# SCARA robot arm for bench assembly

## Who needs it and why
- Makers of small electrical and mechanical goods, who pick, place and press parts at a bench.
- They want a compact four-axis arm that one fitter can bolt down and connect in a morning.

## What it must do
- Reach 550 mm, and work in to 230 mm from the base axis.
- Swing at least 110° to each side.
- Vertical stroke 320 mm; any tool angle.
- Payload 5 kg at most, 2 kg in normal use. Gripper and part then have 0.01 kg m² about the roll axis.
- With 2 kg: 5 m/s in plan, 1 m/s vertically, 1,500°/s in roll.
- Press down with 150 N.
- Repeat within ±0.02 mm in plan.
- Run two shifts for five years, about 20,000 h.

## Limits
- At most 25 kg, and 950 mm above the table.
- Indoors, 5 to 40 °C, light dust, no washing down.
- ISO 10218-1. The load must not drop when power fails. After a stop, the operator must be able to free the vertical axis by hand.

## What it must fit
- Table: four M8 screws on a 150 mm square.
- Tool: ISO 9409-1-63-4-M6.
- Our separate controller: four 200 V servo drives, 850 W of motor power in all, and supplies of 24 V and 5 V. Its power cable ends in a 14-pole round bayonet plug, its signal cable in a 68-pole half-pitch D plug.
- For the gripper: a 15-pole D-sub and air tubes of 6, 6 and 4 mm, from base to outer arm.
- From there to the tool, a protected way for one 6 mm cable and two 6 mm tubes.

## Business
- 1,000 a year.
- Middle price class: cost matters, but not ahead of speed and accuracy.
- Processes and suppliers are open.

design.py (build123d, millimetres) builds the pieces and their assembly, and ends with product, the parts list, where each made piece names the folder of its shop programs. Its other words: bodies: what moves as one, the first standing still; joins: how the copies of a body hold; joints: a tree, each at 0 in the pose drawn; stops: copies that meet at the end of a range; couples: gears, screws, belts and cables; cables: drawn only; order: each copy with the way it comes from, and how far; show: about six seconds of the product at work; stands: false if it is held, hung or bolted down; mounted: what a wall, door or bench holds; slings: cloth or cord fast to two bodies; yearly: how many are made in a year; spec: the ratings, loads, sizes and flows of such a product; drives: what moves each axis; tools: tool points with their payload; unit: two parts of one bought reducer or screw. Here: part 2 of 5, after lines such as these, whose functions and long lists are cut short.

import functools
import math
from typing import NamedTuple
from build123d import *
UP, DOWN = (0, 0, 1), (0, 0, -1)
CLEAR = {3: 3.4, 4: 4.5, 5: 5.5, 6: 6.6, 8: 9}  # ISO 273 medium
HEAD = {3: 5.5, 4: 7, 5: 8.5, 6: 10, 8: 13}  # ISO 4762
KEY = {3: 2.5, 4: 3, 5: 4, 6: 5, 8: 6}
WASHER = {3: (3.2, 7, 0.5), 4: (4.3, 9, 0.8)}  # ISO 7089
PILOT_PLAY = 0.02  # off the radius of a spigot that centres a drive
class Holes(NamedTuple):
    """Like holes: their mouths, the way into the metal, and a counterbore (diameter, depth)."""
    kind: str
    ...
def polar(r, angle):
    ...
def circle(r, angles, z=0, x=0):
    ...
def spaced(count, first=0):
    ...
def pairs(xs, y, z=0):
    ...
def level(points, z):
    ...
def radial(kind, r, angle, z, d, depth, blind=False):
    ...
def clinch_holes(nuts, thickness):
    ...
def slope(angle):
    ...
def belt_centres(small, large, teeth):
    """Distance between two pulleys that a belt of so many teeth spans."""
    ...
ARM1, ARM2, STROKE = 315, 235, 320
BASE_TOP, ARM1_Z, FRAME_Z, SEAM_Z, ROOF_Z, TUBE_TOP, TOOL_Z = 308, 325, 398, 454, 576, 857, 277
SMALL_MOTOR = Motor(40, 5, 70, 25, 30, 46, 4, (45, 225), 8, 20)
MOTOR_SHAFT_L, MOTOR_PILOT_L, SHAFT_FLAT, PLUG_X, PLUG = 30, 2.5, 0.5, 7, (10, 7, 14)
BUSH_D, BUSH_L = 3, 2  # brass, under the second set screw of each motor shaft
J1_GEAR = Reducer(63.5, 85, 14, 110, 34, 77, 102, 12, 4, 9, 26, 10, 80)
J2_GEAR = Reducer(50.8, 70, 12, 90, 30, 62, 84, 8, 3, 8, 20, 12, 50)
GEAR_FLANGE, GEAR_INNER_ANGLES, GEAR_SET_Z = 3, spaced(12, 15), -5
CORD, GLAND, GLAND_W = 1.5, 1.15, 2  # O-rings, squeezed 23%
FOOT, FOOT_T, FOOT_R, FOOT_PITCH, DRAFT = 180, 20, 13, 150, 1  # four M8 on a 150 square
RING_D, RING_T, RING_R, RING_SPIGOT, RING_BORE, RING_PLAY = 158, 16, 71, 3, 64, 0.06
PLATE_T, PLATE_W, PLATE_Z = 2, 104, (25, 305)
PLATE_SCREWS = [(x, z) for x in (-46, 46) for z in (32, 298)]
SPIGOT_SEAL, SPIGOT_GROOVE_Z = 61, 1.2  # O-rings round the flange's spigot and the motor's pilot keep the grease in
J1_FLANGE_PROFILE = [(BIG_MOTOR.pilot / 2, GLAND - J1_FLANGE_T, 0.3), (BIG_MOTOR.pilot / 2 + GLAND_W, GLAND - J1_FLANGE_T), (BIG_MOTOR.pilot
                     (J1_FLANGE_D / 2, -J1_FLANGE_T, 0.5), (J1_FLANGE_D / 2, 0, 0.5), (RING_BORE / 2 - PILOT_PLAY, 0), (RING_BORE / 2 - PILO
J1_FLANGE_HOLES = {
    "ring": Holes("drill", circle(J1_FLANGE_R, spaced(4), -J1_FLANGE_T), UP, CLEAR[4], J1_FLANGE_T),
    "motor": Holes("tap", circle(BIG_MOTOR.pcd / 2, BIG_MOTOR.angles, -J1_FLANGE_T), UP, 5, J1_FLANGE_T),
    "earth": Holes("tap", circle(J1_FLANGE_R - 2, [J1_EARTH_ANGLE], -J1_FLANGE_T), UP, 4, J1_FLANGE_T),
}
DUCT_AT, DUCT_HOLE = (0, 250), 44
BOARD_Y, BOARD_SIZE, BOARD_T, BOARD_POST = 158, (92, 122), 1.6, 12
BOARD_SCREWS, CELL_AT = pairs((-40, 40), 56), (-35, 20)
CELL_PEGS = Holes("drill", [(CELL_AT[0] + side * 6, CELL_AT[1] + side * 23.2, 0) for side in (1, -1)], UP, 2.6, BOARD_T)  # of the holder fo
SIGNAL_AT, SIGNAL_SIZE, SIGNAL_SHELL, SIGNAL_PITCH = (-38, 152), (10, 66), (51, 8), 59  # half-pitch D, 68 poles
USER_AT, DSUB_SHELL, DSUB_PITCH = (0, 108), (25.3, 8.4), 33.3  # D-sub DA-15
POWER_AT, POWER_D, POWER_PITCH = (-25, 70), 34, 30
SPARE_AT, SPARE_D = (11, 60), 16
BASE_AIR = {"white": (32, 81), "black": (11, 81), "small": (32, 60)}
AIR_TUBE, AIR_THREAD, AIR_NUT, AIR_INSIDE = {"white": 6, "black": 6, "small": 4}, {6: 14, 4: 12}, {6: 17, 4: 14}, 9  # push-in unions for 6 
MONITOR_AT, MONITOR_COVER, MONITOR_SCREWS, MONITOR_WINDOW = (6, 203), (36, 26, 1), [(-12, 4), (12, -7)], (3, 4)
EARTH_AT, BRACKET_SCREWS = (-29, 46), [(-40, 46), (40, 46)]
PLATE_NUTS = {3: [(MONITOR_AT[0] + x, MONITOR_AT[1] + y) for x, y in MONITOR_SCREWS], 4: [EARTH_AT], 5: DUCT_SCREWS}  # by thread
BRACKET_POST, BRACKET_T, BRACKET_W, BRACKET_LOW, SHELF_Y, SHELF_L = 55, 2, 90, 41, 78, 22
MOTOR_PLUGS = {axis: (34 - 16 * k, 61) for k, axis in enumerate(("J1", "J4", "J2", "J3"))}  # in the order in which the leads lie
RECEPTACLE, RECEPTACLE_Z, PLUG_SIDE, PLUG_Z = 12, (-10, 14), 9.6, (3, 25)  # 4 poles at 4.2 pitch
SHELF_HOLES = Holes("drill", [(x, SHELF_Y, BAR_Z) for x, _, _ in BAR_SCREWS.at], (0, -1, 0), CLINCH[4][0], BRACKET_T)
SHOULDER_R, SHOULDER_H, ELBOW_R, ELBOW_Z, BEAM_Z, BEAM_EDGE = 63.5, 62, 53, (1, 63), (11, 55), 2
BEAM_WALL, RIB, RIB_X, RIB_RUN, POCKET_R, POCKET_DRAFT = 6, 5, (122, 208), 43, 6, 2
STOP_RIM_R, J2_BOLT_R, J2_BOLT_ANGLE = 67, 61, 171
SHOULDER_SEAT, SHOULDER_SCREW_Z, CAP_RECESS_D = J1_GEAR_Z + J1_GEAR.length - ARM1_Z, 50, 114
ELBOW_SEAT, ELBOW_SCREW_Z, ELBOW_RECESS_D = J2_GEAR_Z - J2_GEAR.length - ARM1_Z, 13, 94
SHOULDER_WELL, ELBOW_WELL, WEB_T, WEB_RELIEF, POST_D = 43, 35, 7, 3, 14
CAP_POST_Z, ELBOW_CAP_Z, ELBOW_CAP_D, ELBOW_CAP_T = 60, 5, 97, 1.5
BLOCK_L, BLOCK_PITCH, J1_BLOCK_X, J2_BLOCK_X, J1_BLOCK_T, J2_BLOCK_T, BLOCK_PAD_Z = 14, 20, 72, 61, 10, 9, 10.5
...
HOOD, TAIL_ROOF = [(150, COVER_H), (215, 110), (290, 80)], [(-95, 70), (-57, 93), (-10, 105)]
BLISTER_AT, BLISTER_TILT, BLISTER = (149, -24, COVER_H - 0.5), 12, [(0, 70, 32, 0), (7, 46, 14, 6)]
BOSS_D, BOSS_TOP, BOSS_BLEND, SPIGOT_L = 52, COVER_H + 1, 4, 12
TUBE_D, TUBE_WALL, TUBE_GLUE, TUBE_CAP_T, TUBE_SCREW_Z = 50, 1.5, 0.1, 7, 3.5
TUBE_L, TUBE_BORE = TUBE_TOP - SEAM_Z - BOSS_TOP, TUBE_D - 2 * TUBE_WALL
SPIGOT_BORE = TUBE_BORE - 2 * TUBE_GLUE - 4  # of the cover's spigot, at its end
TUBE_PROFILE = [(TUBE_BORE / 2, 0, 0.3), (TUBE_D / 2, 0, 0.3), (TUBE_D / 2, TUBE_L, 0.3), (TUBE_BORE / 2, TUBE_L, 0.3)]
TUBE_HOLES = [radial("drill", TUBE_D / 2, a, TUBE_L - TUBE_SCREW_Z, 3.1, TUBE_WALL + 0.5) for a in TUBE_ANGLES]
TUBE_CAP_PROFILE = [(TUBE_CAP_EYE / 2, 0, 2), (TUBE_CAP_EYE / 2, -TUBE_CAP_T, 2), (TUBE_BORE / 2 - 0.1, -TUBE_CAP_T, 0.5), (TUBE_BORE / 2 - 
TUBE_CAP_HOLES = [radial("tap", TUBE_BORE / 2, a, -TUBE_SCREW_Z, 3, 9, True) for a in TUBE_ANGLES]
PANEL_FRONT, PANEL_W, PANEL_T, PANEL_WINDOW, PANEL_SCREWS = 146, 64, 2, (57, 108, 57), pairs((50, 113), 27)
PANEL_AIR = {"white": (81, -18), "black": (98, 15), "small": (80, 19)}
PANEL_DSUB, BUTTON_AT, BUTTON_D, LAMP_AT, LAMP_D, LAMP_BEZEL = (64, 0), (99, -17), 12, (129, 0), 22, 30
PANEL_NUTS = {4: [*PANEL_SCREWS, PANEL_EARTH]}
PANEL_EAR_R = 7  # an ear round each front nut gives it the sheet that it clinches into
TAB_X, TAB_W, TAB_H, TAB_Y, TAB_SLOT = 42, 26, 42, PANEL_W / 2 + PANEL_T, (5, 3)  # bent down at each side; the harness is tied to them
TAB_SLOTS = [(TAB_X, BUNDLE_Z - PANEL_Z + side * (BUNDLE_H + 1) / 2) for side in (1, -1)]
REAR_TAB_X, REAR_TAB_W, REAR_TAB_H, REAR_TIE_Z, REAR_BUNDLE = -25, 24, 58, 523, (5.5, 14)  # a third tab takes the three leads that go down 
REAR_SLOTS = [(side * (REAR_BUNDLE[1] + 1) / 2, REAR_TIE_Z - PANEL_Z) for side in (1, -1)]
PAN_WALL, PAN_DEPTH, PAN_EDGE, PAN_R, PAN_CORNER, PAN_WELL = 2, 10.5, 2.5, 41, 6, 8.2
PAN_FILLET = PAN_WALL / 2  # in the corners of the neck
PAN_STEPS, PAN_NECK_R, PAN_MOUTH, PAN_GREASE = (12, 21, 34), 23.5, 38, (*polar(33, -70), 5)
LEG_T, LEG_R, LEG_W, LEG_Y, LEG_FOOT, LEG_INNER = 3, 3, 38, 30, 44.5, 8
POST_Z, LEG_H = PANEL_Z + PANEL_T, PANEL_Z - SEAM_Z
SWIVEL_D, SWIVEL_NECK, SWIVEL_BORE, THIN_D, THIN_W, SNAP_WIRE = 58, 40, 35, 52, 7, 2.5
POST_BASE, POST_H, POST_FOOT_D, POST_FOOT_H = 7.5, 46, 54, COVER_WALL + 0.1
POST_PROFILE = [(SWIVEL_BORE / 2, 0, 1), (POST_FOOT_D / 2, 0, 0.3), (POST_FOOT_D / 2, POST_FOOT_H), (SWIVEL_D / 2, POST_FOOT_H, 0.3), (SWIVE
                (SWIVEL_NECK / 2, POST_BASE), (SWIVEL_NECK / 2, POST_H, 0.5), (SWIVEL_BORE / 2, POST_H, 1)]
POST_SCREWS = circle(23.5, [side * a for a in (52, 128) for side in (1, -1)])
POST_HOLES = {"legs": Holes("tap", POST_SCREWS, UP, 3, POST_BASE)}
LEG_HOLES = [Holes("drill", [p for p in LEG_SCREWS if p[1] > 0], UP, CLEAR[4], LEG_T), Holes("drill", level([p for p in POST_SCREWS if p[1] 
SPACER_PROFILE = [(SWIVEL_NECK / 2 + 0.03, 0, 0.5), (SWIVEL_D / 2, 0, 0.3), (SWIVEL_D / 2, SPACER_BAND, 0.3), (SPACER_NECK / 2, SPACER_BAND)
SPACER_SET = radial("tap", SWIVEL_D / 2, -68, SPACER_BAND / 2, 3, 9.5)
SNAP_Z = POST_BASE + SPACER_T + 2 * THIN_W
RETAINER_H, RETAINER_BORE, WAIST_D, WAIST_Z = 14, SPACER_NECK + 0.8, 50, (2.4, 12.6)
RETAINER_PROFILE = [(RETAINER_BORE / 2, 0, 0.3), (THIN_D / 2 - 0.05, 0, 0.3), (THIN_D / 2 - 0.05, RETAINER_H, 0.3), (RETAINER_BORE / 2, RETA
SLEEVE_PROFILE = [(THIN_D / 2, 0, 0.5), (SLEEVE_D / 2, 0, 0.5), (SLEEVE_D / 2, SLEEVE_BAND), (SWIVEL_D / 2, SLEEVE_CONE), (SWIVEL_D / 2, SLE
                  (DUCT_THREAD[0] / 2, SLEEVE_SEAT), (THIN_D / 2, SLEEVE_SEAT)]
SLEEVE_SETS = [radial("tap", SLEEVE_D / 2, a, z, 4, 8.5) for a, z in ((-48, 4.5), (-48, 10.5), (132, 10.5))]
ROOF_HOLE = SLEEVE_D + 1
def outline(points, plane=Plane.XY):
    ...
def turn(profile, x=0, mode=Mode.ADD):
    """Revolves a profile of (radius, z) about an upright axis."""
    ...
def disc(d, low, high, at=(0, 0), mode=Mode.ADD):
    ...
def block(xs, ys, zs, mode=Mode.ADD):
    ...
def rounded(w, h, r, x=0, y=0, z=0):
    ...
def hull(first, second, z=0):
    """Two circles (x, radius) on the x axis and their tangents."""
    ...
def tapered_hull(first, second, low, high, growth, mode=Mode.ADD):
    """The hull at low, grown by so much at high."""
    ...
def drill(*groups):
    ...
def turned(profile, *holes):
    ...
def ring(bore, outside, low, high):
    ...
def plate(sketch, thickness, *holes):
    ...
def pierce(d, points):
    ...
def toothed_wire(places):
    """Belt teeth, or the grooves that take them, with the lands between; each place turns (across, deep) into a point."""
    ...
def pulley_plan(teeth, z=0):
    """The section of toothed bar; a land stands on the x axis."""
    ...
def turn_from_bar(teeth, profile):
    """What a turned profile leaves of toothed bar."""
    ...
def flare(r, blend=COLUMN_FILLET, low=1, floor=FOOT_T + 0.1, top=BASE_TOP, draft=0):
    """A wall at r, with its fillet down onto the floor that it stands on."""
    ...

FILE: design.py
def make_j1_motor_flange():
    with BuildPart() as flange:
        turn(J1_FLANGE_PROFILE)
        add(ring(RING_BORE - 2 * GLAND, RING_BORE + 1, SPIGOT_GROOVE_Z, SPIGOT_GROOVE_Z + GLAND_W), mode=Mode.SUBTRACT)
        drill(*J1_FLANGE_HOLES.values())
    return flange.part


def dsub_cutout(at, angle, shell=DSUB_SHELL, pitch=DSUB_PITCH):
    with Locations(Location(at, angle)):
        RectangleRounded(shell[0] + 1, shell[1] + 1, 2, mode=Mode.SUBTRACT)
        pierce(3.2, [(-pitch / 2, 0), (pitch / 2, 0)])


def power_screws(x=0, y=0):
    return [(x + u, y + v, 0) for u, v, _ in pairs((-POWER_PITCH / 2, POWER_PITCH / 2), POWER_PITCH / 2)]


def connector_plate_flat():
    with BuildSketch() as flat:
        with Locations((0, sum(PLATE_Z) / 2)):
            RectangleRounded(PLATE_W, PLATE_Z[1] - PLATE_Z[0], 2)
        pierce(CLEAR[4], PLATE_SCREWS + BRACKET_SCREWS)
        pierce(DUCT_HOLE, [DUCT_AT])
        pierce(CLEAR[3], [(x, BOARD_Y + y) for x, y, _ in BOARD_SCREWS] + power_screws(*POWER_AT))
        pierce(POWER_D + 0.6, [POWER_AT])
        pierce(SPARE_D, [SPARE_AT])
        for name, at in BASE_AIR.items():
            pierce(AIR_THREAD[AIR_TUBE[name]] + 0.4, [at])
        dsub_cutout(USER_AT, 0)
        dsub_cutout(SIGNAL_AT, 90, SIGNAL_SHELL, SIGNAL_PITCH)
        with Locations(MONITOR_AT):
            with Locations(MONITOR_WINDOW):
                RectangleRounded(14, 12, 2, mode=Mode.SUBTRACT)
    return flat.face()


def make_connector_plate():
    return plate(connector_plate_flat(), PLATE_T, *clinch_holes(PLATE_NUTS, PLATE_T))


def monitor_cover_flat():
    with BuildSketch() as flat:
        RectangleRounded(*MONITOR_COVER[:2], 2)
        pierce(CLEAR[3], MONITOR_SCREWS)
        pierce(9, [MONITOR_WINDOW])
    return flat.face()


def make_monitor_cover():
    return plate(monitor_cover_flat(), MONITOR_COVER[2])


def bracket_plan(top):
    """The plug bracket's upright, carried on in the flat as far as top."""
    with BuildSketch() as plan:
        with Locations((0, (BRACKET_LOW + top) / 2)):
            Rectangle(BRACKET_W, top - BRACKET_LOW)
        fillet(plan.vertices().group_by(Axis.Y)[0], 2)
        pierce(CLEAR[4], BRACKET_SCREWS)
        with Locations(*MOTOR_PLUGS.values()):
            Rectangle(RECEPTACLE + 0.2, RECEPTACLE + 0.2, mode=Mode.SUBTRACT)
    return plan.face()


def bent_flange(plane, edge, way, length, width, t):
    """A flange that leaves the sheet's edge that way (1 or -1) and turns down the plane's y, with an inside radius of one thickness."""
    inner, outer = edge + way * t, edge + 2 * way * t
    with BuildSketch(plane) as section:
        with BuildLine():
            RadiusArc((edge, t), (outer, -t), 2 * way * t)
            Polyline((outer, -t), (outer, -length), (inner, -length), (inner, -t))
            RadiusArc((edge, 0), (inner, -t), way * t)
            Line((edge, 0), (edge, t))
        make_face()
    return Solid.extrude(section.sketch.face().translate(plane.z_dir * -width / 2), plane.z_dir * width)


def make_plug_bracket():
    edge = SHELF_Y - 2 * BRACKET_T
    with BuildPart() as bracket:
        extrude(bracket_plan(edge), BRACKET_T, dir=UP)
        add(bent_flange(Plane((0, 0, BRACKET_T), x_dir=(0, 1, 0), z_dir=(-1, 0, 0)), edge, 1, SHELF_L - BRACKET_T, BRACKET_W, BRACKET_T))
        drill(SHELF_HOLES)
    return bracket.part


def relay_board_corners():
    return [(x * BOARD_SIZE[0] / 2, y * BOARD_SIZE[1] / 2) for x, y in ((-1, -1), (1, -1), (1, 1), (-1, 1))]


def make_relay_board():
    return plate(outline(relay_board_corners()), BOARD_T, Holes("drill", BOARD_SCREWS, UP, 3.2, BOARD_T), CELL_PEGS)


def make_brake_board():
    with BuildSketch() as flat:
        Rectangle(*BRAKE_BOARD)
        pierce(3.2, BRAKE_BOARD_SCREWS)
    return plate(flat.face(), BOARD_T)


# Arm 1

def beam_pockets():
    """Between the beam's walls and its slanting ribs, open below."""
    z = BEAM_Z[0]
    with BuildSketch(Plane.XY.offset(z)) as pockets:
        add(hull((0, SHOULDER_R - BEAM_WALL), (ARM1, ELBOW_R - BEAM_WALL)))
        Circle(SHOULDER_R + 1.5, mode=Mode.SUBTRACT)
        Rectangle(2 * J1_BLOCK_X + BLOCK_L + 6, J1_BLOCK_W + 4, mode=Mode.SUBTRACT)
        with Locations((ARM1, 0)):
            Circle(ELBOW_R + 1, mode=Mode.SUBTRACT)
        for x, side in zip(RIB_X, (1, -1)):
            with Locations((x, 0)):
                Rectangle(RIB, 4 * SHOULDER_R, rotation=side * math.degrees(math.atan(RIB_RUN / ELBOW_R)) * 0.8, mode=Mode.SUBTRACT)
        fillet(pockets.vertices(), POCKET_R * 0.75)
    return pockets.sketch.faces()


@functools.cache
def arm_casting():
    """Arm 1 before its seats are cut; it parts at the beam's underside."""
    (low, high), lean = BEAM_Z, slope(DRAFT)
    beam = lambda top: tapered_hull((0, SHOULDER_R), (ARM1, ELBOW_R), low, top, (low - top) * lean)
    with BuildPart() as arm:
        beam(high)
        fillet(arm.edges().group_by(Axis.Z)[-1], BEAM_EDGE)
        for x, r, top in ((0, SHOULDER_R - 0.6, SHOULDER_H), (ARM1, STOP_RIM_R, ELBOW_Z[1])):  # the shoulder's hub, and the rim that carries the elbow's stop bolts
            with BuildPart():
                beam(top)
                revolve(Face(flare(r, BEAM_EDGE, low, high, top, 0.3)).moved(Pos(x, 0, 0)), Axis((x, 0, 0), UP), mode=Mode.INTERSECT)
        for x, r, end in ((0, SHOULDER_R, 0), (ARM1, ELBOW_R, ELBOW_Z[0])):
            turn([(0, end), (r - (low - end) * lean, end), (r, low), (0, low)], x)
        extrude(rounded(BLOCK_L + 8, J1_BLOCK_W + 2, 2, J1_BLOCK_X - 2, z=BLOCK_PAD_Z), low - BLOCK_PAD_Z, dir=UP)
        for face in beam_pockets():
            with BuildPart(mode=Mode.SUBTRACT) as pocket:
                extrude(face, high - low - BEAM_WALL, dir=UP, taper=POCKET_DRAFT)
                fillet(pocket.edges().group_by(Axis.Z)[-1], POCKET_R / 3)
        for x, r, post, mouth, seat, far, way in ((0, SHOULDER_WELL, CAP_POST_Z, SHOULDER_H, SHOULDER_SEAT, 0, 1), (ARM1, ELBOW_WELL, ELBOW_CAP_Z, ELBOW_Z[0], ELBOW_SEAT, ELBOW_Z[1], -1)):
            web = seat + way * (WEB_RELIEF + WEB_T)
            turn([(0, mouth), (0, post), (POST_D / 2, post), (POST_D / 2 + 1, web, 2.5), (r - 1, web, 2.5), (r, mouth)], x, Mode.SUBTRACT)
            turn([(0, far), (0, seat + way * WEB_RELIEF), (r - 5, seat + way * WEB_RELIEF), (r - 2, seat), (r - 1, far)], x, Mode.SUBTRACT)
    return arm.part


def make_arm_1():
    with BuildPart() as arm:
        add(arm_casting())
        for x, d, mouth, floor in ((0, J1_GEAR.outer_d, 0, SHOULDER_SEAT), (ARM1, J2_GEAR.outer_d, ELBOW_Z[1], ELBOW_SEAT)):
            way = math.copysign(0.5, floor - mouth)
            turn([(0, mouth), (d / 2 + 0.5, mouth), (d / 2, mouth + way), (d / 2, floor), (0, floor)], x, Mode.SUBTRACT)
        turn([(SHOULDER_WELL - 5, SHOULDER_SCREW_Z), (CAP_RECESS_D / 2, SHOULDER_SCREW_Z), (CAP_RECESS_D / 2, SHOULDER_H), (SHOULDER_WELL - 5, SHOULDER_H)], mode=Mode.SUBTRACT)
        turn([(ELBOW_WELL - 5, ELBOW_SCREW_Z), (ELBOW_RECESS_D / 2, ELBOW_SCREW_Z), (ELBOW_RECESS_D / 2, ELBOW_CAP_Z), (ELBOW_CAP_D / 2 + 0.5, ELBOW_CAP_Z),
              (ELBOW_CAP_D / 2 + 0.5, 0), (ELBOW_WELL - 5, 0)], ARM1, Mode.SUBTRACT)
        drill(*ARM_HOLES.values())
    return arm.part


def cap_section():
    """Half of the blue cap: a low dome with a dished middle, a skirt, and a cored boss for its screw."""
    r, skirt, foot = CAP_D / 2, CAP_RECESS_D / 2 - 0.3, CAP_POST_Z - SHOULDER_H
    dish, under = CAP_CROWN - 1.2, lambda z: z - CAP_WALL
    with BuildSketch(Plane.XZ) as section:
        with BuildLine():
            Polyline((CAP_DISH_R, CAP_CROWN), (4.4, dish), (4.2, CAP_SEAT), (2.25, CAP_SEAT), (2.35, foot), (4.8, foot), (4.9, CAP_SEAT - CAP_WALL), (6.2, CAP_SEAT - 1), (6.4, under(dish)), (CAP_DISH_R, under(CAP_CROWN)))
            ThreePointArc((CAP_DISH_R, under(CAP_CROWN)), (42, under(CAP_CROWN - 1.4)), (skirt - 1.7, under(CAP_RIM + 0.7)))
            Polyline((skirt - 1.7, under(CAP_RIM + 0.7)), (skirt - 1.5, -4), (skirt - 0.2, -4), (skirt, 0), (r, 0), (r - 0.1, CAP_RIM - 1), (r - 1, CAP_RIM))
            ThreePointArc((r - 1, CAP_RIM), (44, CAP_CROWN - 1.6), (CAP_DISH_R, CAP_CROWN))
        make_face()
    return section.sketch.face()


def make_shoulder_cap():
    with BuildPart() as cap:
        revolve(cap_section(), Axis.Z)
    return cap.part


def elbow_cap_flat():
    with BuildSketch() as flat:
        Circle(ELBOW_CAP_D / 2)
        pierce(CLEAR[4], [(0, 0)])
    return flat.face()


def make_elbow_cap():
    return plate(elbow_cap_flat(), ELBOW_CAP_T)


def block_holes(thickness):
    return Holes("drill", pairs([0], BLOCK_PITCH / 2, -thickness), UP, CLEAR[5], thickness, sink=(9.5, 5.3))


def block_plan(width, z=0):
    return rounded(BLOCK_L, width, 0.5, z=z)


def stop_block(width, thickness):
    return plate(block_plan(width, -thickness), thickness, block_holes(thickness))


def make_j1_stop_block():
    return stop_block(J1_BLOCK_W, J1_BLOCK_T)


def make_j2_stop_block():
    return stop_block(J2_BLOCK_W, J2_BLOCK_T)


def make_j2_flange():
    return turned(J2_FLANGE_PROFILE, *J2_FLANGE_HOLES.values())


def make_j2_motor_flange():
    return turned(J2_MOUNT_PROFILE, *J2_MOUNT_HOLES.values())


def make_bush():
    return turned([(0, 0), (BUSH_D / 2, 0), (BUSH_D / 2, BUSH_L), (0, BUSH_L)])


# Arm 2

def flank_centre():
    (x1, r1), (x2, r2) = REAR_CIRCLE, NOSE_CIRCLE
    along = ((FLANK_R - r1) ** 2 - (FLANK_R - r2) ** 2 + (x2 - x1) ** 2) / (2 * (x2 - x1))
    return x1 + along, -math.sqrt((FLANK_R - r1) ** 2 - along ** 2)


def half_width(x):
    cx, cy = flank_centre()
    return cy + math.sqrt(FLANK_R ** 2 - (x - cx) ** 2)


def body_plan(inset, z):
    cx, cy = flank_centre()
    ends = [Vector(x, 0, z) + Vector(x - cx, -cy, 0).normalized() * (r - inset) for x, r in (REAR_CIRCLE, NOSE_CIRCLE)]
    (a, b), flip = ends, lambda p: Vector(p.X, -p.Y, p.Z)
    widest, rear, nose = Vector(cx, cy + FLANK_R - inset, z), (REAR_CIRCLE[0] - REAR_CIRCLE[1] + inset, 0, z), (sum(NOSE_CIRCLE) - inset, 0, z)
    return Face(Wire([Edge.make_three_point_arc(*arc) for arc in ((a, rear, flip(a)), (flip(a), flip(widest), flip(b)), (flip(b), nose, b), (b, widest, a))]))


def tail_plan(inset, z, side_inset=None):
    side_inset = inset if side_inset is None else side_inset
    x, y, r = TAIL_X + inset, TAIL_W - side_inset, TAIL_R - inset
    arcs = [Edge.make_three_point_arc((x + r, s * y, z), (x + r + polar(r, 135)[0], s * (y - r + polar(r, 135)[1]), z), (x, s * (y - r), z)) for s in (1, -1)]
    front = Wire.make_polygon([(x + r, -y, z), (TAIL_FRONT, -y, z), (TAIL_FRONT, y, z), (x + r, y, z)], False)
    return Face(Wire([arcs[0], Edge.make_line((x, y - r, z), (x, r - y, z)), arcs[1], *front.edges()]))


def lug_places():
    """Each lug's screw, with x pointing away from the wall, and how far it stands off."""
    cx, _ = flank_centre()
    sides = [(Location((x, side * y, 0), side * (90 - math.degrees(math.asin((x - cx) / FLANK_R)))), y - half_width(x)) for x, y in LUGS for side in (-1, 1)]
    return [(Location((REAR_LUG, 0, 0), 180), TAIL_X - REAR_LUG), *sides]

def lug_plan(stand_off, inset, z):
    r, back, angle = LUG_R - inset, -stand_off - 2.2, 68
    a, b = circle(r, (angle, -angle), z)
    c, d = [(back, s * (a[1] + (a[0] - back) / slope(angle)), z) for s in (1, -1)]
    return Face(Wire([Edge.make_three_point_arc(b, (r, 0, z), a), *Wire.make_polygon([a, c, d, b], False).edges()]))


def frame_lug(stand_off, top):
    low = FRAME_H - 2 * LUG_H
    with BuildPart() as lug:
        loft([lug_plan(stand_off, (FRAME_H - z) * slope(FRAME_DRAFT), z) for z in (low, top)], ruled=True)
        extrude(outline([(-stand_off - 2.2, low), (LUG_R + 1, FRAME_H - LUG_H + 1), (LUG_R + 1, low)], Plane.XZ), 2 * LUG_ROOT, both=True, mode=Mode.SUBTRACT)
    return lug.part


def frame_boss(x, y, top):
    """A post on the floor, tied to the nearest wall."""
    nose = abs(y) < 1
    r, reach = BOSS_R - 0.5 * nose, (sum(NOSE_CIRCLE) - x if nose else (TAIL_W if x < TAIL_CHAMFER[0] + 10 else half_width(x)) - abs(y)) + 3
    with BuildPart() as boss:
        tapered_hull((0, r), (reach, r), top, FRAME_PAD, (top - FRAME_PAD) * slope(FRAME_DRAFT))
    return boss.part.moved(Location((x, y, 0), 0 if nose else math.copysign(90, y)))


def spline_plate_plan(grow=0):
    with BuildSketch() as plan:
        Circle(NUT_FLANGE_D / 2 + grow)
        for x, y, _ in LOBES:
            SlotCenterPoint((x * 0.8, y * 0.8), (x, y), 2 * (LOBE_R + grow))
        fillet([v for v in plan.vertices() if abs(math.hypot(v.X, v.Y) - NUT_FLANGE_D / 2 - grow) < 0.01 and abs(v.Y) > 0.1], 4.5)
    return plan.face()


def tail_chamfer(lift):
    return outline([(TAIL_CHAMFER[0], FRAME_PAD + lift), (TAIL_X - 5, TAIL_CHAMFER[1] + 2.3 + lift), (TAIL_X - 5, -1), (TAIL_CHAMFER[0], -1)], Plane.XZ)


@functools.cache
def frame_casting(stock=0):
    """The tray of arm 2 before its bores are cut, with so much stock on its level seats; it parts at the rim."""
    inset, rim = lambda z: (FRAME_H - z) * slope(FRAME_DRAFT), FRAME_H + stock
    with BuildPart() as frame:
        for plan in (body_plan, tail_plan):
            loft([plan(inset(z), z) for z in (FRAME_PAD, rim)], ruled=True)
        fillet([e for e in frame.edges(Select.NEW) if e.bounding_box().size.Z > 1], TAIL_BLEND)
        chamfer(frame.edges().group_by(Axis.Z)[0], FRAME_EDGE)
        extrude(tail_chamfer(0), TAIL_W + 1, both=True, mode=Mode.SUBTRACT)
        with BuildPart(mode=Mode.SUBTRACT):
            for plan in (body_plan, tail_plan):
                with BuildPart() as room:
                    loft([plan(FRAME_WALL + inset(z), z) for z in (FRAME_FLOOR, rim)], ruled=True)
                    fillet(room.edges().group_by(Axis.Z)[0], FRAME_FILLET)
            extrude(tail_chamfer(FRAME_FLOOR - FRAME_PAD), TAIL_W + 1, both=True, mode=Mode.SUBTRACT)
            tapered_hull((COUNTER_X, DECK_R[0]), (ARM2, DECK_R[1]), DECK_H, FRAME_FLOOR - 1, 2, Mode.SUBTRACT)
            extrude(rounded(HOUSING_W + 6, HOUSING_FLANGE_D, 12, COUNTER_X, z=DECK_H), SEAT_H + stock - DECK_H, dir=UP, taper=FRAME_DRAFT, mode=Mode.SUBTRACT)
            loft([spline_plate_plan((SEAT_H - z) * slope(FRAME_DRAFT)).moved(Pos(ARM2, 0, z)) for z in (DECK_H, SEAT_H + stock)], ruled=True, mode=Mode.SUBTRACT)
            add([frame_boss(x, y, z + stock * (z == FRAME_H)) for name in ("legs", "J4 plate", "J3 plate", "nut plate", "nut dowels", "earth", "board") for x, y, z in FRAME_HOLES[name].at], mode=Mode.SUBTRACT)
            add([frame_boss(x, y, rim) for x, y, _ in TAIL_CORNERS], mode=Mode.SUBTRACT)
        turn([(0, -stock), (FRAME_BOSS_R - 0.3, -stock), (FRAME_BOSS_R, FRAME_PAD + FRAME_EDGE + 0.5), (0, FRAME_PAD + FRAME_EDGE + 0.5)])
        tapered_hull(PAD_REAR, (NOSE_CIRCLE[0], NOSE_CIRCLE[1] - inset(FRAME_PAD) - FRAME_EDGE - 0.1), FRAME_PAD, -stock, -0.25)
        loft([rounded(PAD_REAR[0], J2_BLOCK_W + 10 + z / 10, 2, PAD_REAR[0] / 2, z=z) for z in (-stock, FRAME_PAD)], ruled=True)
        loft([rounded(SIDE_PAD[1] + z / 10, 2 * SIDE_PAD[2] + z / 10, 2, SIDE_PAD[0], z=z) for z in (-stock, FRAME_PAD)], ruled=True)
        tapered_hull((COUNTER_X, CHANNEL_R[0]), (ARM2, CHANNEL_R[1]), -stock, CHANNEL_H, -0.5, Mode.SUBTRACT)
        add([frame_lug(stand_off, rim).moved(at) for at, stand_off in lug_places()])
    return frame.part


def make_arm_2_frame():
    with BuildPart() as frame:
        add(frame_casting())
        turn([(0, 0), (J2_SPIGOT_D / 2 + 0.5, 0), (J2_SPIGOT_D / 2, 0.5), (J2_SPIGOT_D / 2, FRAME_FLOOR + 1), (0, FRAME_FLOOR + 1)], mode=Mode.SUBTRACT)
        disc(HOUSING_HOLE, OPENING_FLOOR, SEAT_H, (COUNTER_X, 0), Mode.SUBTRACT)
        turn([(0, OPENING_FLOOR), (NUT_D / 2, OPENING_FLOOR), (NUT_D / 2, SEAT_H - 0.5), (NUT_D / 2 + 0.5, SEAT_H), (0, SEAT_H)], ARM2, Mode.SUBTRACT)
        drill(*FRAME_HOLES.values())
    return frame.part


def side_view(arc, ends, drop):
    """All that lies under a roof line, seen from the side."""
    a, b, c = [(x, 0, z - drop) for x, z in arc]
    edges = Wire.make_polygon([c, *[(x, 0, z - drop * (z > 0)) for x, z in ends], a], False).edges()
    return Face(Wire([Edge.make_three_point_arc(a, b, c), *edges]))


def blister(drop):
    plane = Plane(Pos(*BLISTER_AT) * Pos(0, 0, -drop) * Rot(0, BLISTER_TILT, 0))
    with BuildPart() as hump:
        loft([plane * rounded(length, width, width / 2 - 1, start + length / 2, -4 * (rise > 0), rise) for start, length, width, rise in BLISTER], ruled=True)
    return hump.part


@functools.cache
def cover_shape(wall):
    """The top cover as a solid, or with its wall the room inside."""
    low, high = -bool(wall), COVER_H + 1
    inset, edge = lambda z, angle=COVER_TAPER: wall + z * slope(angle), COVER_FILLET if wall else COVER_EDGE
    with BuildPart() as cover:
        loft([body_plan(inset(z), z) for z in (low, high)], ruled=True)
        extrude(side_view(HOOD, [(HOOD[2][0], -2), (TAIL_X, -2), (TAIL_X, COVER_H)], wall), FOOT, both=True, mode=Mode.INTERSECT)
        fillet([e for e in cover.edges() if e.bounding_box().min.Z > 1 and min(abs(e.center().Y), abs(e.center().X - HOOD[0][0])) + abs(e.center().X - HOOD[0][0]) > 0.1], edge)
        with BuildPart() as tail:
            loft([tail_plan(inset(z), z, inset(z, TAIL_TAPER)) for z in (low, high)], ruled=True)
            extrude(side_view(TAIL_ROOF, [(TAIL_ROOF[2][0], -2), (TAIL_ROOF[0][0], -2)], wall), FOOT, both=True, mode=Mode.INTERSECT)
            fillet([e for e in tail.edges() if e.bounding_box().min.Z > 1 and e.center().X < TAIL_ROOF[2][0] - 1], edge)
        if not wall:
            fillet([e for e in cover.edges(Select.NEW) if e.bounding_box().max.Z > 1], TAIL_BLEND)
        add(blister(wall))
        spigot, boss_low = TUBE_BORE / 2 - TUBE_GLUE, HOOD[2][1]
        if wall:
            disc(ROOF_HOLE, COVER_H - 2 * wall, COVER_H - wall)  # the swivel's hole runs on through the fillet
            for at, stand_off in lug_places():  # the lugs are hollow behind their screws
                loft([at * rounded(stand_off + 1 - z / 20, 2 * LUG_R + 1 - z / 20, 1.5, -LUG_POCKET - (stand_off + 1) / 2, z=z) for z in (low, LUG_H - 2.2)], ruled=True)
            turn([(0, boss_low), (BOSS_D / 2 + 1.2 - wall, boss_low), (BOSS_D / 2 - wall, BOSS_TOP - wall), (SPIGOT_BORE / 2 + 0.2, BOSS_TOP - wall), (SPIGOT_BORE / 2, BOSS_TOP + SPIGOT_L), (0, BOSS_TOP + SPIGOT_L)], ARM2)
        else:
            turn([(0, boss_low), (BOSS_D / 2 + 1.2, boss_low), (BOSS_D / 2, BOSS_TOP, 0.5), (spigot, BOSS_TOP), (spigot - 0.15, BOSS_TOP + SPIGOT_L, 0.5), (0, BOSS_TOP + SPIGOT_L)], ARM2)
            fillet([e for e in cover.edges() if all(abs(math.hypot((e @ t).X - ARM2, (e @ t).Y) - BOSS_D / 2 - 0.6) < 0.55 and (e @ t).Z < BOSS_TOP - 2 for t in (0, 0.3, 0.6, 1))], BOSS_BLEND)
            for at, stand_off in lug_places():
                loft([at * lug_plan(stand_off, z * slope(FRAME_DRAFT), z) for z in (0, LUG_H)], ruled=True)
    return cover.part


def cover_openings():
    """What the steel of the mould's outer half leaves open in the roof and the lugs."""
    (x0, x1, width), low, high = PANEL_WINDOW, COVER_H - COVER_WALL, COVER_H + 1
    with BuildPart() as steel:
        extrude(rounded(x1 - x0, width, 2, (x0 + x1) / 2, z=low), high - low, dir=UP)
        for d, at in [(ROOF_HOLE, (0, 0)), (LAMP_BEZEL + 0.8, LAMP_AT), *[(CLEAR[4], p) for p in PANEL_SCREWS]]:
            disc(d, low, high, at)
        with Locations(*LUG_SCREWS):
            add(turned([(0, 0), (LUG_HOLE / 2, 0), (LUG_HOLE / 2 + 0.05, LUG_SEAT), (LUG_SINK / 2, LUG_SEAT), (LUG_SINK / 2 + 0.1, LUG_H), (0, LUG_H)]))
    return steel.part


def make_top_cover():
    with BuildPart() as cover:
        add(cover_shape(0))
        add(cover_shape(COVER_WALL), mode=Mode.SUBTRACT)
        add(cover_openings(), mode=Mode.SUBTRACT)
    return cover.part


def pan_plan(wall):
    rear, side = PAN_SCREWS[1][0] - PAN_CORNER + wall, PAN_SCREWS[1][1] + PAN_CORNER - wall
    with BuildSketch() as plan:
        Polygon((rear, -side), (ARM2, wall + 2 - PAN_R), (ARM2, PAN_R - 2 - wall), (rear, side), align=None)
        fillet(plan.vertices().group_by(Axis.X)[0], PAN_CORNER - wall)
    return plan.face()


def blended(profile):
    """A profile of (radius, z) as a face, rounded where a point has a third number."""
    face = outline([p[:2] for p in profile], Plane.XZ)
    for r, z, radius in [p for p in profile if len(p) > 2]:
        face = face.fillet_2d(radius, [face.vertices().sort_by_distance((r, 0, z))[0]])
    return face


@functools.cache
def pan_shape(wall):
    """The bottom cover as a solid, or with its wall the room inside; its screws are sunk in wells."""
    (band, cone, neck), shaft = PAN_STEPS, Axis((ARM2, 0, 0), UP)
    with BuildPart() as pan:
        extrude(pan_plan(wall), PAN_DEPTH - wall, dir=DOWN, taper=DRAFT)
        fillet(pan.edges().group_by(Axis.Z)[0], PAN_EDGE - 0.75 * wall)
        if wall:
            revolve(Pos(ARM2, 0) * blended([(0, 0), (PAN_R - wall, 0), (PAN_R - wall - 0.3, 1.2 - band, PAN_FILLET), (PAN_NECK_R - wall, 1.3 - cone, PAN_FILLET + wall),
                                            (PAN_NECK_R - wall - 0.3, wall - neck, PAN_FILLET), (PAN_MOUTH / 2, wall - neck), (PAN_MOUTH / 2, -neck), (0, -neck)]), shaft)
            disc(PAN_GREASE[2], -cone, 0, (ARM2 + PAN_GREASE[0], PAN_GREASE[1]))
            well = turned([(0, 0), (PAN_WELL / 2 + 1.1, 0), (PAN_WELL / 2 + 1.3, -PAN_DEPTH), (0, -PAN_DEPTH)])
        else:
            revolve(Pos(ARM2, 0) * blended([(0, 0), (PAN_R, 0), (PAN_R - 0.3, -band), (PAN_NECK_R, -cone, PAN_FILLET), (PAN_NECK_R - 0.3, -neck, PAN_WALL), (0, -neck)]), shaft)
            well = turned([(0, -PAN_WALL), (PAN_WELL / 2 - 0.15, -PAN_WALL), (PAN_WELL / 2, -PAN_DEPTH), (0, -PAN_DEPTH)])
        with Locations(*PAN_SCREWS):
            add(well, mode=Mode.SUBTRACT)
    return pan.part


def make_bottom_cover():
    with BuildPart() as pan:
        add(pan_shape(0))
        add(pan_shape(PAN_WALL), mode=Mode.SUBTRACT)
        drill(Holes("drill", PAN_SCREWS, DOWN, CLEAR[4], PAN_WALL))
    return pan.part


def roof_ring_flat():
    with BuildSketch() as flat:
        Circle(ROOF_HOLE / 2 - 0.3)
        pierce(POST_FOOT_D + 0.3, [(0, 0)])
    return flat.face()


def make_roof_ring():
    return plate(roof_ring_flat(), COVER_WALL)


def make_shaft_tube():
    return turned(TUBE_PROFILE, *TUBE_HOLES)


def make_tube_cap():
    return turned(TUBE_CAP_PROFILE, *TUBE_CAP_HOLES)


def user_panel_plan():
    with BuildSketch() as plan:
        with Locations((PANEL_FRONT / 2, 0)):
            Rectangle(PANEL_FRONT, PANEL_W)
        fillet(plan.vertices().group_by(Axis.X)[-1], 3)
        with Locations(*PANEL_SCREWS[2:]):
            Circle(PANEL_EAR_R)
        Circle(PANEL_W / 2)
        with Locations((REAR_TAB_X, 0)):
            Rectangle(PANEL_W, PANEL_W, align=(Align.MAX, Align.CENTER), mode=Mode.SUBTRACT)
        pierce(SWIVEL_BORE + 1, [(0, 0)])
        pierce(CLEAR[3], POST_SCREWS)
        for name, at in PANEL_AIR.items():
            pierce(AIR_THREAD[AIR_TUBE[name]] + 0.4, [at])
        pierce(BUTTON_D + 0.3, [BUTTON_AT])
        pierce(LAMP_D + 0.4, [LAMP_AT])
        dsub_cutout(PANEL_DSUB, 90)
    return plan.face()


def make_user_panel():
    with BuildPart() as panel:
        extrude(user_panel_plan(), PANEL_T, dir=UP)
        add([bent_flange(Plane.YZ.offset(TAB_X), side * PANEL_W / 2, side, TAB_H, TAB_W, PANEL_T) for side in (1, -1)])
        add(bent_flange(Plane.XZ, REAR_TAB_X, -1, REAR_TAB_H, REAR_TAB_W, PANEL_T))
        extrude([Plane.XZ * rounded(*TAB_SLOT, 0.5, *at) for at in TAB_SLOTS], PANEL_W, both=True, mode=Mode.SUBTRACT)
        extrude([Plane.YZ * rounded(*TAB_SLOT[::-1], 0.5, *at) for at in REAR_SLOTS], PANEL_W, dir=(-1, 0, 0), mode=Mode.SUBTRACT)
        drill(*clinch_holes(PANEL_NUTS, PANEL_T))
    return panel.part


def motor_plate_flat():
    with BuildSketch() as flat:
        RectangleRounded(*MOTOR_PLATE[:2], 4)
        pierce(SMALL_MOTOR.pilot + 0.2, [(0, 0)])
        with Locations(*MOTOR_PLATE_SLOTS):
            SlotCenterToCenter(SLOT_TRAVEL, CLEAR[4], mode=Mode.SUBTRACT)
    return flat.face()


def make_motor_plate():
    return plate(motor_plate_flat(), MOTOR_PLATE[2], *MOTOR_PLATE_HOLES.values())


def mount_plan():
    return rounded(MOUNT_W, MOTOR_PLATE[1], 4)


def make_j3_motor_mount():
    top, seat, pilot, room = MOTOR_PLATE[2], BRAKE_D / 2, SMALL_MOTOR.pilot / 2, MOUNT_ROOM_D / 2
    with BuildPart() as mount:
        extrude(mount_plan(), top, dir=UP)
        disc(MOUNT_D, -MOUNT_H, 0)
        turn([(0, -MOUNT_H), (seat + 0.5, -MOUNT_H), (seat, 0.5 - MOUNT_H), (seat, -BRAKE_DROP), (room, -BRAKE_DROP), (room, 0), (pilot, 0), (pilot, top - 0.5), (pilot + 0.5, top), (0, top)], mode=Mode.SUBTRACT)
        with Locations(*[Rot(0, 0, a) for a in MOUNT_WINDOWS]):  # two for the belt, and one for a key to the set screws
            Box(MOUNT_D, MOUNT_WINDOW, MOUNT_H, align=(Align.MIN, Align.CENTER, Align.MAX), mode=Mode.SUBTRACT)
        with BuildSketch():
            with Locations(*MOTOR_PLATE_SLOTS):
                SlotCenterToCenter(SLOT_TRAVEL, CLEAR[4])
        extrude(amount=top, mode=Mode.SUBTRACT)
        drill(*MOUNT_HOLES.values())
    return mount.part


def make_countershaft():
    with BuildPart() as shaft:
        turn(COUNTER_PROFILE)
        with BuildSketch(Plane.YZ.offset(COUNTER_D / 2 - KEY_DEPTH)):  # keyway for DIN 6885, 3 x 3
            with Locations((0, KEY_Z)):
                SlotOverall(KEY_L, KEY_W, rotation=90)
        extrude(amount=KEY_DEPTH, mode=Mode.SUBTRACT)
        drill(*COUNTER_HOLES.values())
    return shaft.part


def make_pinion():
    with BuildPart() as pinion:
        turn_from_bar(SECOND_BELT[0], PINION_PROFILE)
    return pinion.part


def make_pinion_rim():
    return turned(RIM_PROFILE)


def make_inner_spacer():
    return turned(INNER_SPACER)


def make_outer_spacer():
    return turned(OUTER_SPACER)


def make_counter_housing():
    with BuildPart() as housing:
        turn(HOUSING_PROFILE)
        disc(CLIP_GROOVE[0], CLIP_Z, CLIP_Z + CLIP_GROOVE[1], mode=Mode.SUBTRACT)
        for side in (1, -1):
            block((side * HOUSING_W / 2, side * HOUSING_FLANGE_D), (-HOUSING_FLANGE_D, HOUSING_FLANGE_D), (0, HOUSING_T), Mode.SUBTRACT)
        with BuildSketch():
            with Locations(*pairs([0], HOUSING_EAR)):
                SlotCenterToCenter(HOUSING_SLOT, CLEAR[4])
        extrude(amount=HOUSING_T, mode=Mode.SUBTRACT)
    return housing.part


def make_counter_pulley():
    with BuildPart() as pulley:
        turn_from_bar(FIRST_BELT[1], WHEEL_PROFILE)
        turn(WHEEL_HOLLOW, mode=Mode.SUBTRACT)
        block((0, KEYWAY_R), (-KEY_W / 2, KEY_W / 2), (WHEEL_HUB_Z, WHEEL_H), Mode.SUBTRACT)
        drill(*WHEEL_HOLES.values(), WHEEL_SET)
    return pulley.part


def make_spline_pulley():
    with BuildPart() as pulley:
        turn_from_bar(SECOND_BELT[1], CUP_PROFILE)
        drill(*CUP_HOLES.values())
    return pulley.part


def make_screw_pulley():
    with BuildPart() as pulley:
        turn_from_bar(LIFT_BELT[1], SCREW_PULLEY_PROFILE)
        drill(*SCREW_PULLEY_HOLES.values())
    return pulley.part


def nut_seat(plan, thickness, holes, height=0):
    """A plate with the bore for a nut's bearing, in a boss if it has a height."""
    top = height or thickness
    with BuildPart() as seat:
        extrude(plan, thickness, dir=UP)
        if height:
            disc(NUT_BOSS_D, thickness, height)
        turn([(0, 0), (NUT_D / 2, 0), (NUT_D / 2, top - 0.5), (NUT_D / 2 + 0.5, top), (0, top)], mode=Mode.SUBTRACT)
        drill(*holes.values())
    return seat.part


def make_spline_plate():
    return nut_seat(spline_plate_plan(), SPLINE_PLATE_T, SPLINE_PLATE_HOLES)


def nut_plate_plan():
    (front, _, _), (rear, side, _) = NUT_PLATE_FEET[0], NUT_PLATE_FEET[2]
    half = [(front + NUT_PLATE_R, 6), (19, 31), (rear + 2, side + NUT_PLATE_R + 1), (rear - NUT_PLATE_R - 1, side + NUT_PLATE_R + 1)]
    with BuildSketch() as plan:
        Polygon(*half, *[(x, -y) for x, y in half[::-1]], align=None)
        fillet(plan.vertices(), NUT_PLATE_R)
    return plan.face()


def make_nut_plate():
    return nut_seat(nut_plate_plan(), NUT_PLATE_T, NUT_PLATE_HOLES, NUT_PLATE_H)


def clamp_screw_way(z, side):
    """The holes of the screw across a slit; the seat of its head is open to the rim."""
    clearance, thread = clamp_holes(z, side)
    width, depth = clearance.sink
    drill(clearance, thread)
    block((CLAMP_X, COLLAR_D), (clearance.at[0][1] - side * depth, side * COLLAR_D), (z - width / 2, z + width / 2), Mode.SUBTRACT)


def make_stop_collar():
    with BuildPart() as collar:
        turn(COLLAR_PROFILE)
        clamp_screw_way(COLLAR_T / 2, 1)
        block((0, COLLAR_D), (-SLIT / 2, SLIT / 2), (0, COLLAR_T), Mode.SUBTRACT)
    return collar.part


def make_bumper():
    return ring(BUMPER_BORE, COLLAR_D, 0, BUMPER_T)


def make_tool_flange():
    width, low, high = TOOL_WINDOW
    with BuildPart() as flange:
        turn(TOOL_PROFILE)
        drill(*TOOL_HOLES.values(), *TOOL_RIM_HOLES, TOOL_SET)
        clamp_screw_way(TOOL_CLAMP_Z, -1)
        block((0, COLLAR_D), (-TOOL_SLIT / 2, TOOL_SLIT / 2), (TOOL_SLIT_Z, TOOL_H), Mode.SUBTRACT)
        block((TOOL_SLIT_X, COLLAR_D), (-COLLAR_D, COLLAR_D), (TOOL_SLIT_Z - SLIT, TOOL_SLIT_Z), Mode.SUBTRACT)
        with BuildSketch(Plane.YZ):  # the way out for the tool's wires
            with Locations((0, (low + high) / 2)):
                SlotOverall(high - low, width, rotation=90)
        extrude(amount=COLLAR_D, mode=Mode.SUBTRACT)
    return flange.part

def make_swivel_leg():
    """A Z of sheet: its foot stands on the frame, and its top reaches in under the panel and the post."""
    with BuildPart() as leg:
        with BuildSketch(Plane.YZ) as section:
            Polygon((LEG_FOOT, 0), (LEG_FOOT, LEG_T), (LEG_Y, LEG_T), (LEG_Y, LEG_H), (LEG_INNER, LEG_H), (LEG_INNER, LEG_H - LEG_T), (LEG_Y - LEG_T, LEG_H - LEG_T), (LEG_Y - LEG_T, 0), align=None)
            for r, bends in ((LEG_R, [(LEG_Y, LEG_T), (LEG_Y - LEG_T, LEG_H - LEG_T)]), (LEG_R + LEG_T, [(LEG_Y, LEG_H), (LEG_Y - LEG_T, 0)])):
                fillet([v for v in section.vertices() if any(math.dist((v.X, v.Y), p) < 0.01 for p in bends)], r)
        extrude(amount=LEG_W / 2, both=True)
        disc(SWIVEL_BORE + 1, LEG_H - LEG_T, LEG_H, mode=Mode.SUBTRACT)
        drill(*LEG_HOLES)
    return leg.part


def make_swivel_post():
    with BuildPart() as post:
        turn(POST_PROFILE)
        turn([(SWIVEL_NECK / 2 - SNAP_WIRE / 2, SNAP_Z), (SWIVEL_NECK, SNAP_Z), (SWIVEL_NECK, SNAP_Z + SNAP_WIRE), (SWIVEL_NECK / 2 - SNAP_WIRE / 2, SNAP_Z + SNAP_WIRE)], mode=Mode.SUBTRACT)
        drill(*POST_HOLES.values())
    return post.part


def make_swivel_collar():
    return turned(SPACER_PROFILE, SPACER_SET)


def make_swivel_bush():
    with BuildPart() as bush:
        turn(RETAINER_PROFILE)
        add(ring(WAIST_D, SWIVEL_D, *WAIST_Z), mode=Mode.SUBTRACT)
    return bush.part


def make_swivel_sleeve():
    return turned(SLEEVE_PROFILE, *SLEEVE_SETS)


# Bought pieces, to their outer sizes

def key_socket(across, top, depth):
    with BuildSketch(Plane.XY.offset(top)) as socket:
        RegularPolygon(across / 2, 6, major_radius=False)
    extrude(socket.sketch, depth, dir=DOWN, mode=Mode.SUBTRACT)


@functools.cache
def make_fastener(standard, d, length):
    shank = [(0, -length), (d / 2, -length, 0.1 * d), (d / 2, 0)]
    with BuildPart() as part:
        if standard == "ISO4762":
            turn([*shank, (HEAD[d] / 2, 0), (HEAD[d] / 2, d, 0.1 * d), (0, d)])
            key_socket(KEY[d], d, 0.55 * d)
        elif standard in ("ISO7380", "ISO7045"):
            top = d * (0.55 if standard == "ISO7380" else 0.8)
            turn([*shank, (0.93 * d, 0), (0.93 * d, 0.2 * top), (0.8 * d, 0.6 * top), (0.45 * d, top), (0, top)])
            key_socket(KEY[d] - 0.5, top, 0.6 * top)
        elif standard == "ISO4026":
            turn([*shank, (0, 0)])
            key_socket(d / 2, 0, 2)
        elif standard == "ISO2338":
            turn([(0, 0), (d / 2, 0, 0.1 * d), (d / 2, length, 0.1 * d), (0, length)])
        else:
            bore, outside, thickness = WASHER[d]
            turn([(bore / 2, 0), (outside / 2, 0), (outside / 2, thickness), (bore / 2, thickness)])
    return part.part


def hexagon(across, low, high):
    with BuildSketch(Plane.XY.offset(low)) as flats:
        RegularPolygon(across / 2, 6, major_radius=False)
    extrude(flats.sketch, high - low, dir=UP)


def make_o_ring(bore):
    with BuildPart() as seal:
        Torus((bore + CORD) / 2, CORD / 2)
    return seal.part


def race(r, middle, size):
    """The row of balls or rollers between two rings, from below upward."""
    return [(r, middle - size), (r - size, middle), (r, middle + size)]


def make_motor_stator(m):
    half = m.side / 2
    with BuildPart() as stator:
        extrude(rounded(m.side, m.side, m.side / 12), m.length, dir=DOWN)
        for x, y, _ in circle(m.pcd / 2 + 1.5, spaced(4, 45)):  # room for the screws' heads
            disc(HEAD[m.screw] + 5, -m.length, -m.flange, (x, y), Mode.SUBTRACT)
        turn([(0, 0), (m.pilot / 2 - PILOT_PLAY, 0), (m.pilot / 2 - PILOT_PLAY, MOTOR_PILOT_L, 0.3), (0, MOTOR_PILOT_L)])
        block((-PLUG_X - PLUG[0] / 2, -PLUG_X + PLUG[0] / 2), (-half - PLUG[1], 1 - half), (-m.length, PLUG[2] - m.length))
        disc(m.shaft + 0.06, -m.length, MOTOR_PILOT_L, mode=Mode.SUBTRACT)
        disc(m.magnet + 0.6, 11.9 - m.length, -13.9, mode=Mode.SUBTRACT)
        drill(Holes("drill", circle(m.pcd / 2, m.angles), DOWN, CLEAR[m.screw], m.flange))
    return stator.part


def make_motor_rotor(m):
    r, tail = m.shaft / 2, -m.length - 8
    with BuildPart() as rotor:
        turn([(0, tail), (m.magnet / 2, tail), (m.magnet / 2, tail + 1.5), (r, tail + 1.5), (r, 12 - m.length), (m.magnet / 2, 12 - m.length), (m.magnet / 2, -14), (r, -14),
              (r, MOTOR_SHAFT_L, 0.4), (0, MOTOR_SHAFT_L)])
        block((r - SHAFT_FLAT, r), (-r, r), (MOTOR_PILOT_L + 3, MOTOR_SHAFT_L), Mode.SUBTRACT)
    return rotor.part


def make_motor_encoder(m):
    half, low = m.side / 2, -m.length - m.encoder
    with BuildPart() as encoder:
        turn([(0, low), (half - 1, low, 3), (half - 1, -m.length), (m.magnet / 2 + 2, -m.length), (m.magnet / 2 + 2, -m.length - 11), (0, -m.length - 11)])
        block((PLUG_X - PLUG[0] / 2, PLUG_X + PLUG[0] / 2), (-half - PLUG[1], 7 - half), (-m.length - 2 - PLUG[2], -m.length - 2))
    return encoder.part


def seal_bores(g):
    """The O-rings under the circular spline and on the flexspline's flange."""
    return math.ceil(g.teeth_d + 2), g.spline_d + 5


def seal_groove(bore, face, way):
    turn([(bore / 2 - 0.35, face), (bore / 2 + CORD + 0.35, face), (bore / 2 + CORD + 0.35, face + way * GLAND), (bore / 2 - 0.35, face + way * GLAND)], mode=Mode.SUBTRACT)


def inner_taps(g):
    return Holes("tap", circle(g.inner_pcd / 2, GEAR_INNER_ANGLES, g.spline_t), UP, g.screw, 10)


def outer_taps(g):
    return Holes("tap", circle(g.outer_pcd / 2, spaced(g.outer_count), g.length - GEAR_FLANGE), DOWN, g.screw, 10)


def hub_taps(hub_d, shaft, z, d=4):
    return [radial("tap", hub_d / 2, a, z, d, (hub_d - shaft) / 2 + 1) for a in (0, 90)]


def pulley_taps(teeth, hub):
    return hub_taps(PULLEY_HUB_D, SMALL_MOTOR.shaft, PULLEY_SET_Z) if hub else hub_taps(2 * tip_r(teeth), SMALL_MOTOR.shaft, PULLEY_MID)


def make_circular_spline(g):
    with BuildPart() as spline:
        turn([(g.teeth_d / 2 + 0.05, 0), (g.spline_d / 2 - 0.01, 0, 0.3), (g.spline_d / 2 - 0.01, g.spline_t), (g.teeth_d / 2 + 0.05, g.spline_t)])
        seal_groove(seal_bores(g)[0], 0, 1)
        drill(Holes("drill", level(inner_taps(g).at, 0), UP, CLEAR[g.screw], g.spline_t))
    return spline.part


def make_roller_inner(g):
    r, top = g.spline_d / 2 + 2, g.length - GEAR_FLANGE - 0.5
    return turned([(g.teeth_d / 2 + 1, g.spline_t), (r, g.spline_t), *race(r, (g.spline_t + top) / 2, 2.55), (r, top), (g.teeth_d / 2 + 1, top)], inner_taps(g))


def make_roller_outer(g):
    r, top, outer = g.spline_d / 2 + 2.03, g.length - GEAR_FLANGE, g.outer_d / 2 - PILOT_PLAY
    return turned([(outer, top), (outer, g.spline_t + 1, 0.5), (r, g.spline_t + 1), *race(r, (g.spline_t + top - 0.5) / 2, 2.53), (r, top)], outer_taps(g))


def make_flexspline(g):
    r, low, hub, outer = g.teeth_d / 2, g.length - GEAR_FLANGE, g.spline_d / 2 + 1, g.outer_d / 2 - PILOT_PLAY
    with BuildPart() as hat:
        turn([(r - 0.8, 1), (r, 1), (r, low + 0.6), (hub, low + 0.6), (hub, low), (outer, low), (outer, g.length, 0.4), (hub, g.length), (hub, low + 1.4), (r - 0.8, low + 1.4)])
        seal_groove(seal_bores(g)[1], g.length, -1)
        drill(Holes("drill", outer_taps(g).at, UP, CLEAR[g.screw], GEAR_FLANGE))
    return hat.part


def make_wave_generator(g, m):
    r, top = g.teeth_d / 2 - 0.83, 1 + g.cam_t
    return turned([(m.shaft / 2, -g.hub_l, 0.3), (g.hub_d / 2, -g.hub_l, 0.3), (g.hub_d / 2, 3), (r - 8, 3), (r - 8, 1), (r, 1, 0.3), (r, top, 0.5), (m.shaft / 2, top)], *hub_taps(g.hub_d, m.shaft, GEAR_SET_Z))


def make_motor_pulley(teeth, hub):
    """Without a hub, its set screws lie sunk between the teeth."""
    r, bore, low = tip_r(teeth), SMALL_MOTOR.shaft / 2, PULLEY_GAP + PULLEY_RIM
    high = low + PULLEY_FACE
    with BuildPart() as pulley:
        extrude(pulley_plan(teeth, low), PULLEY_FACE, dir=UP)
        disc(SMALL_MOTOR.shaft, low, high, mode=Mode.SUBTRACT)
        turn([(bore, PULLEY_GAP, 0.3), (r + 2.3, PULLEY_GAP), (r + 2.3, low), (bore, low)])
        turn([(bore, high), (r + 2.3, high), (r + 2.3, PULLEY_END), (bore, PULLEY_END)])
        if hub:
            add(ring(SMALL_MOTOR.shaft, PULLEY_HUB_D, PULLEY_END, PULLEY_END + PULLEY_HUB))
        drill(*pulley_taps(teeth, hub))
    return pulley.part


def make_belt(teeth, width, phase=0.5):
    """Round the small pulley at the origin and the large one on +x."""
    r1, r2, span = pitch_r(teeth[0]), pitch_r(teeth[1]), belt_centres(*teeth)
    lean = math.asin((r2 - r1) / span)
    first, run, half = r1 * (math.pi / 2 - lean), span * math.cos(lean), teeth[2] * BELT_PITCH / 2

    def tooth(s, u, deep):
        """A point of the tooth that stands at s along the pitch line."""
        s = (s + half) % (2 * half) - half
        side, s = math.copysign(1, s), abs(s)
        wrap = side * (min(s, first) / r1 + max(s - first - run, 0) / r2)
        along = min(max(s - first, 0), run) / run
        r = r1 + (r2 - r1) * along - BELT_LAND - deep
        return span * along - r * math.cos(wrap) + u * math.sin(wrap), r * math.sin(wrap) + u * math.cos(wrap), -width / 2

    inside = toothed_wire([functools.partial(tooth, (k + phase) * BELT_PITCH) for k in range(teeth[2])])
    with BuildPart() as belt:
        extrude(Face(hull((0, r1 + BELT_BACK), (span, r2 + BELT_BACK), -width / 2).outer_wire(), [inside]), width, dir=UP)
    return belt.part


def make_brake_body():
    r, bore, room, low, high = BRAKE_D / 2 - PILOT_PLAY, BRAKE_BORE / 2, DISC_D / 2 + DISC_ROOM, DISC_Z[0] - 0.05, DISC_Z[1] + 0.05
    with BuildPart() as brake:
        turn([(bore, 0, 0.5), (r, 0, 0.5), (r, -BRAKE_T, 0.5), (bore, -BRAKE_T), (bore, low), (room, low), (room, high), (bore, high)])
        with Locations(Location((*polar(BRAKE_D / 2, BRAKE_LEAD_ANGLE), -BRAKE_T / 2), BRAKE_LEAD_ANGLE)):
            Box(6, 8, 6)
        drill(BRAKE_HOLES)
    return brake.part


def make_brake_disc():
    with BuildPart() as rotor:
        disc(DISC_D, *DISC_Z)
        Box(BRAKE_SQUARE + 0.06, BRAKE_SQUARE + 0.06, 2 * BRAKE_T, mode=Mode.SUBTRACT)
    return rotor.part


BRAKE_HUB_TAPS = hub_taps(BRAKE_HUB_D, SMALL_MOTOR.shaft, BRAKE_SET_Z, 3)


def make_brake_hub():
    bore, r = SMALL_MOTOR.shaft / 2, BRAKE_HUB_D / 2
    with BuildPart() as hub:
        turn([(bore, BRAKE_HUB_Z, 0.3), (r, BRAKE_HUB_Z, 0.3), (r, MOTOR_SHAFT_L, 0.8), (bore, MOTOR_SHAFT_L)])
        with Locations(*[Rot(0, 0, a) * Pos(BRAKE_SQUARE / 2, 0, BRAKE_HUB_Z + BRAKE_COLLAR) for a in spaced(4)]):
            Box(r, 2 * r, MOTOR_SHAFT_L, align=(Align.MIN, Align.CENTER, Align.MIN), mode=Mode.SUBTRACT)
        drill(*BRAKE_HUB_TAPS)
    return hub.part


def make_quill():
    """The hollow shaft, with a flat at its lower end. The screw's ball track runs out at the top, and the spline's two tracks at both ends."""
    r = SHAFT_D / 2
    track = Solid.sweep(Face(Wire.make_circle(1.7, Plane.XZ.shift_origin((r + 0.7, 0, 0)))), Edge.make_helix(LEAD, LEAD, r + 0.7), is_frenet=True)
    with BuildPart() as shaft:
        turn([(SHAFT_BORE / 2, 0, 0.5), (r - 0.01, 0, 0.5), (r - 0.01, SHAFT_L, 0.5), (SHAFT_BORE / 2, SHAFT_L, 0.5)])
        for z in range(HELIX_Z, SHAFT_L, LEAD):
            add(track.moved(Location((0, 0, z), 30)), mode=Mode.SUBTRACT)
        for y in (r + 0.7, -r - 0.7):
            disc(3.2, 0, SHAFT_L, (0, y), Mode.SUBTRACT)
        block((-r, 1 - r), (-r, r), (TOOL_Z + TOOL_CLAMP_Z - SHAFT_Z - 5, TOOL_Z + TOOL_CLAMP_Z - SHAFT_Z + 5), Mode.SUBTRACT)
    return shaft.part


def make_nut_bearing(journal):
    """The outer ring of a nut's own bearing; its flange seats on z = 0."""
    r, low, outer = journal / 2 + 0.03, NUT_FLANGE_T - NUT_RING_L, NUT_D / 2 - PILOT_PLAY
    return turned([(r, NUT_FLANGE_T), (NUT_FLANGE_D / 2, NUT_FLANGE_T, 0.3), (NUT_FLANGE_D / 2, 0), (outer, 0), (outer, low, 0.5), (r, low), *race(r, low + 5, 1.5), *race(r, 1, 1.5)],
                  Holes("drill", NUT_SCREWS, UP, CLEAR[4], NUT_FLANGE_T))


def nut_tracks(r, flange_z):
    return [*race(r, flange_z + NUT_FLANGE_T - NUT_RING_L + 5, 1.52), *race(r, flange_z + 1, 1.52)]


SPLINE_TAPS = Holes("tap", level(SPLINE_SCREWS, SPLINE_COLLAR_Z - NOSE_Z), UP, 3, SPLINE_COLLAR_T)
SCREW_NUT_TAPS = Holes("tap", SCREW_NUT_SCREWS, UP, 3, 6.5)


def make_spline_nut():
    r, low, collar = NOSE_D / 2 - PILOT_PLAY, SPLINE_COLLAR_Z - NOSE_Z, NUT_D / 2 - 0.25
    with BuildPart() as nut:
        turn([(SHAFT_D / 2 + 0.02, 0), (r, 0, 0.5), (r, low), (collar, low), (collar, low + SPLINE_COLLAR_T), (NOSE_D / 2, low + SPLINE_COLLAR_T),
              *nut_tracks(NOSE_D / 2, DECK_Z + SPLINE_PLATE_T - NOSE_Z), (NOSE_D / 2, SPLINE_NUT_L, 0.5), (SHAFT_D / 2 + 0.02, SPLINE_NUT_L)])
        for y in (SHAFT_D / 2 + 0.7, -SHAFT_D / 2 - 0.7):  # the rows of balls, which a cage keeps in when the shaft is out
            disc(3.14, 6, SPLINE_NUT_L - 6, (0, y))
        drill(SPLINE_TAPS)
    return nut.part
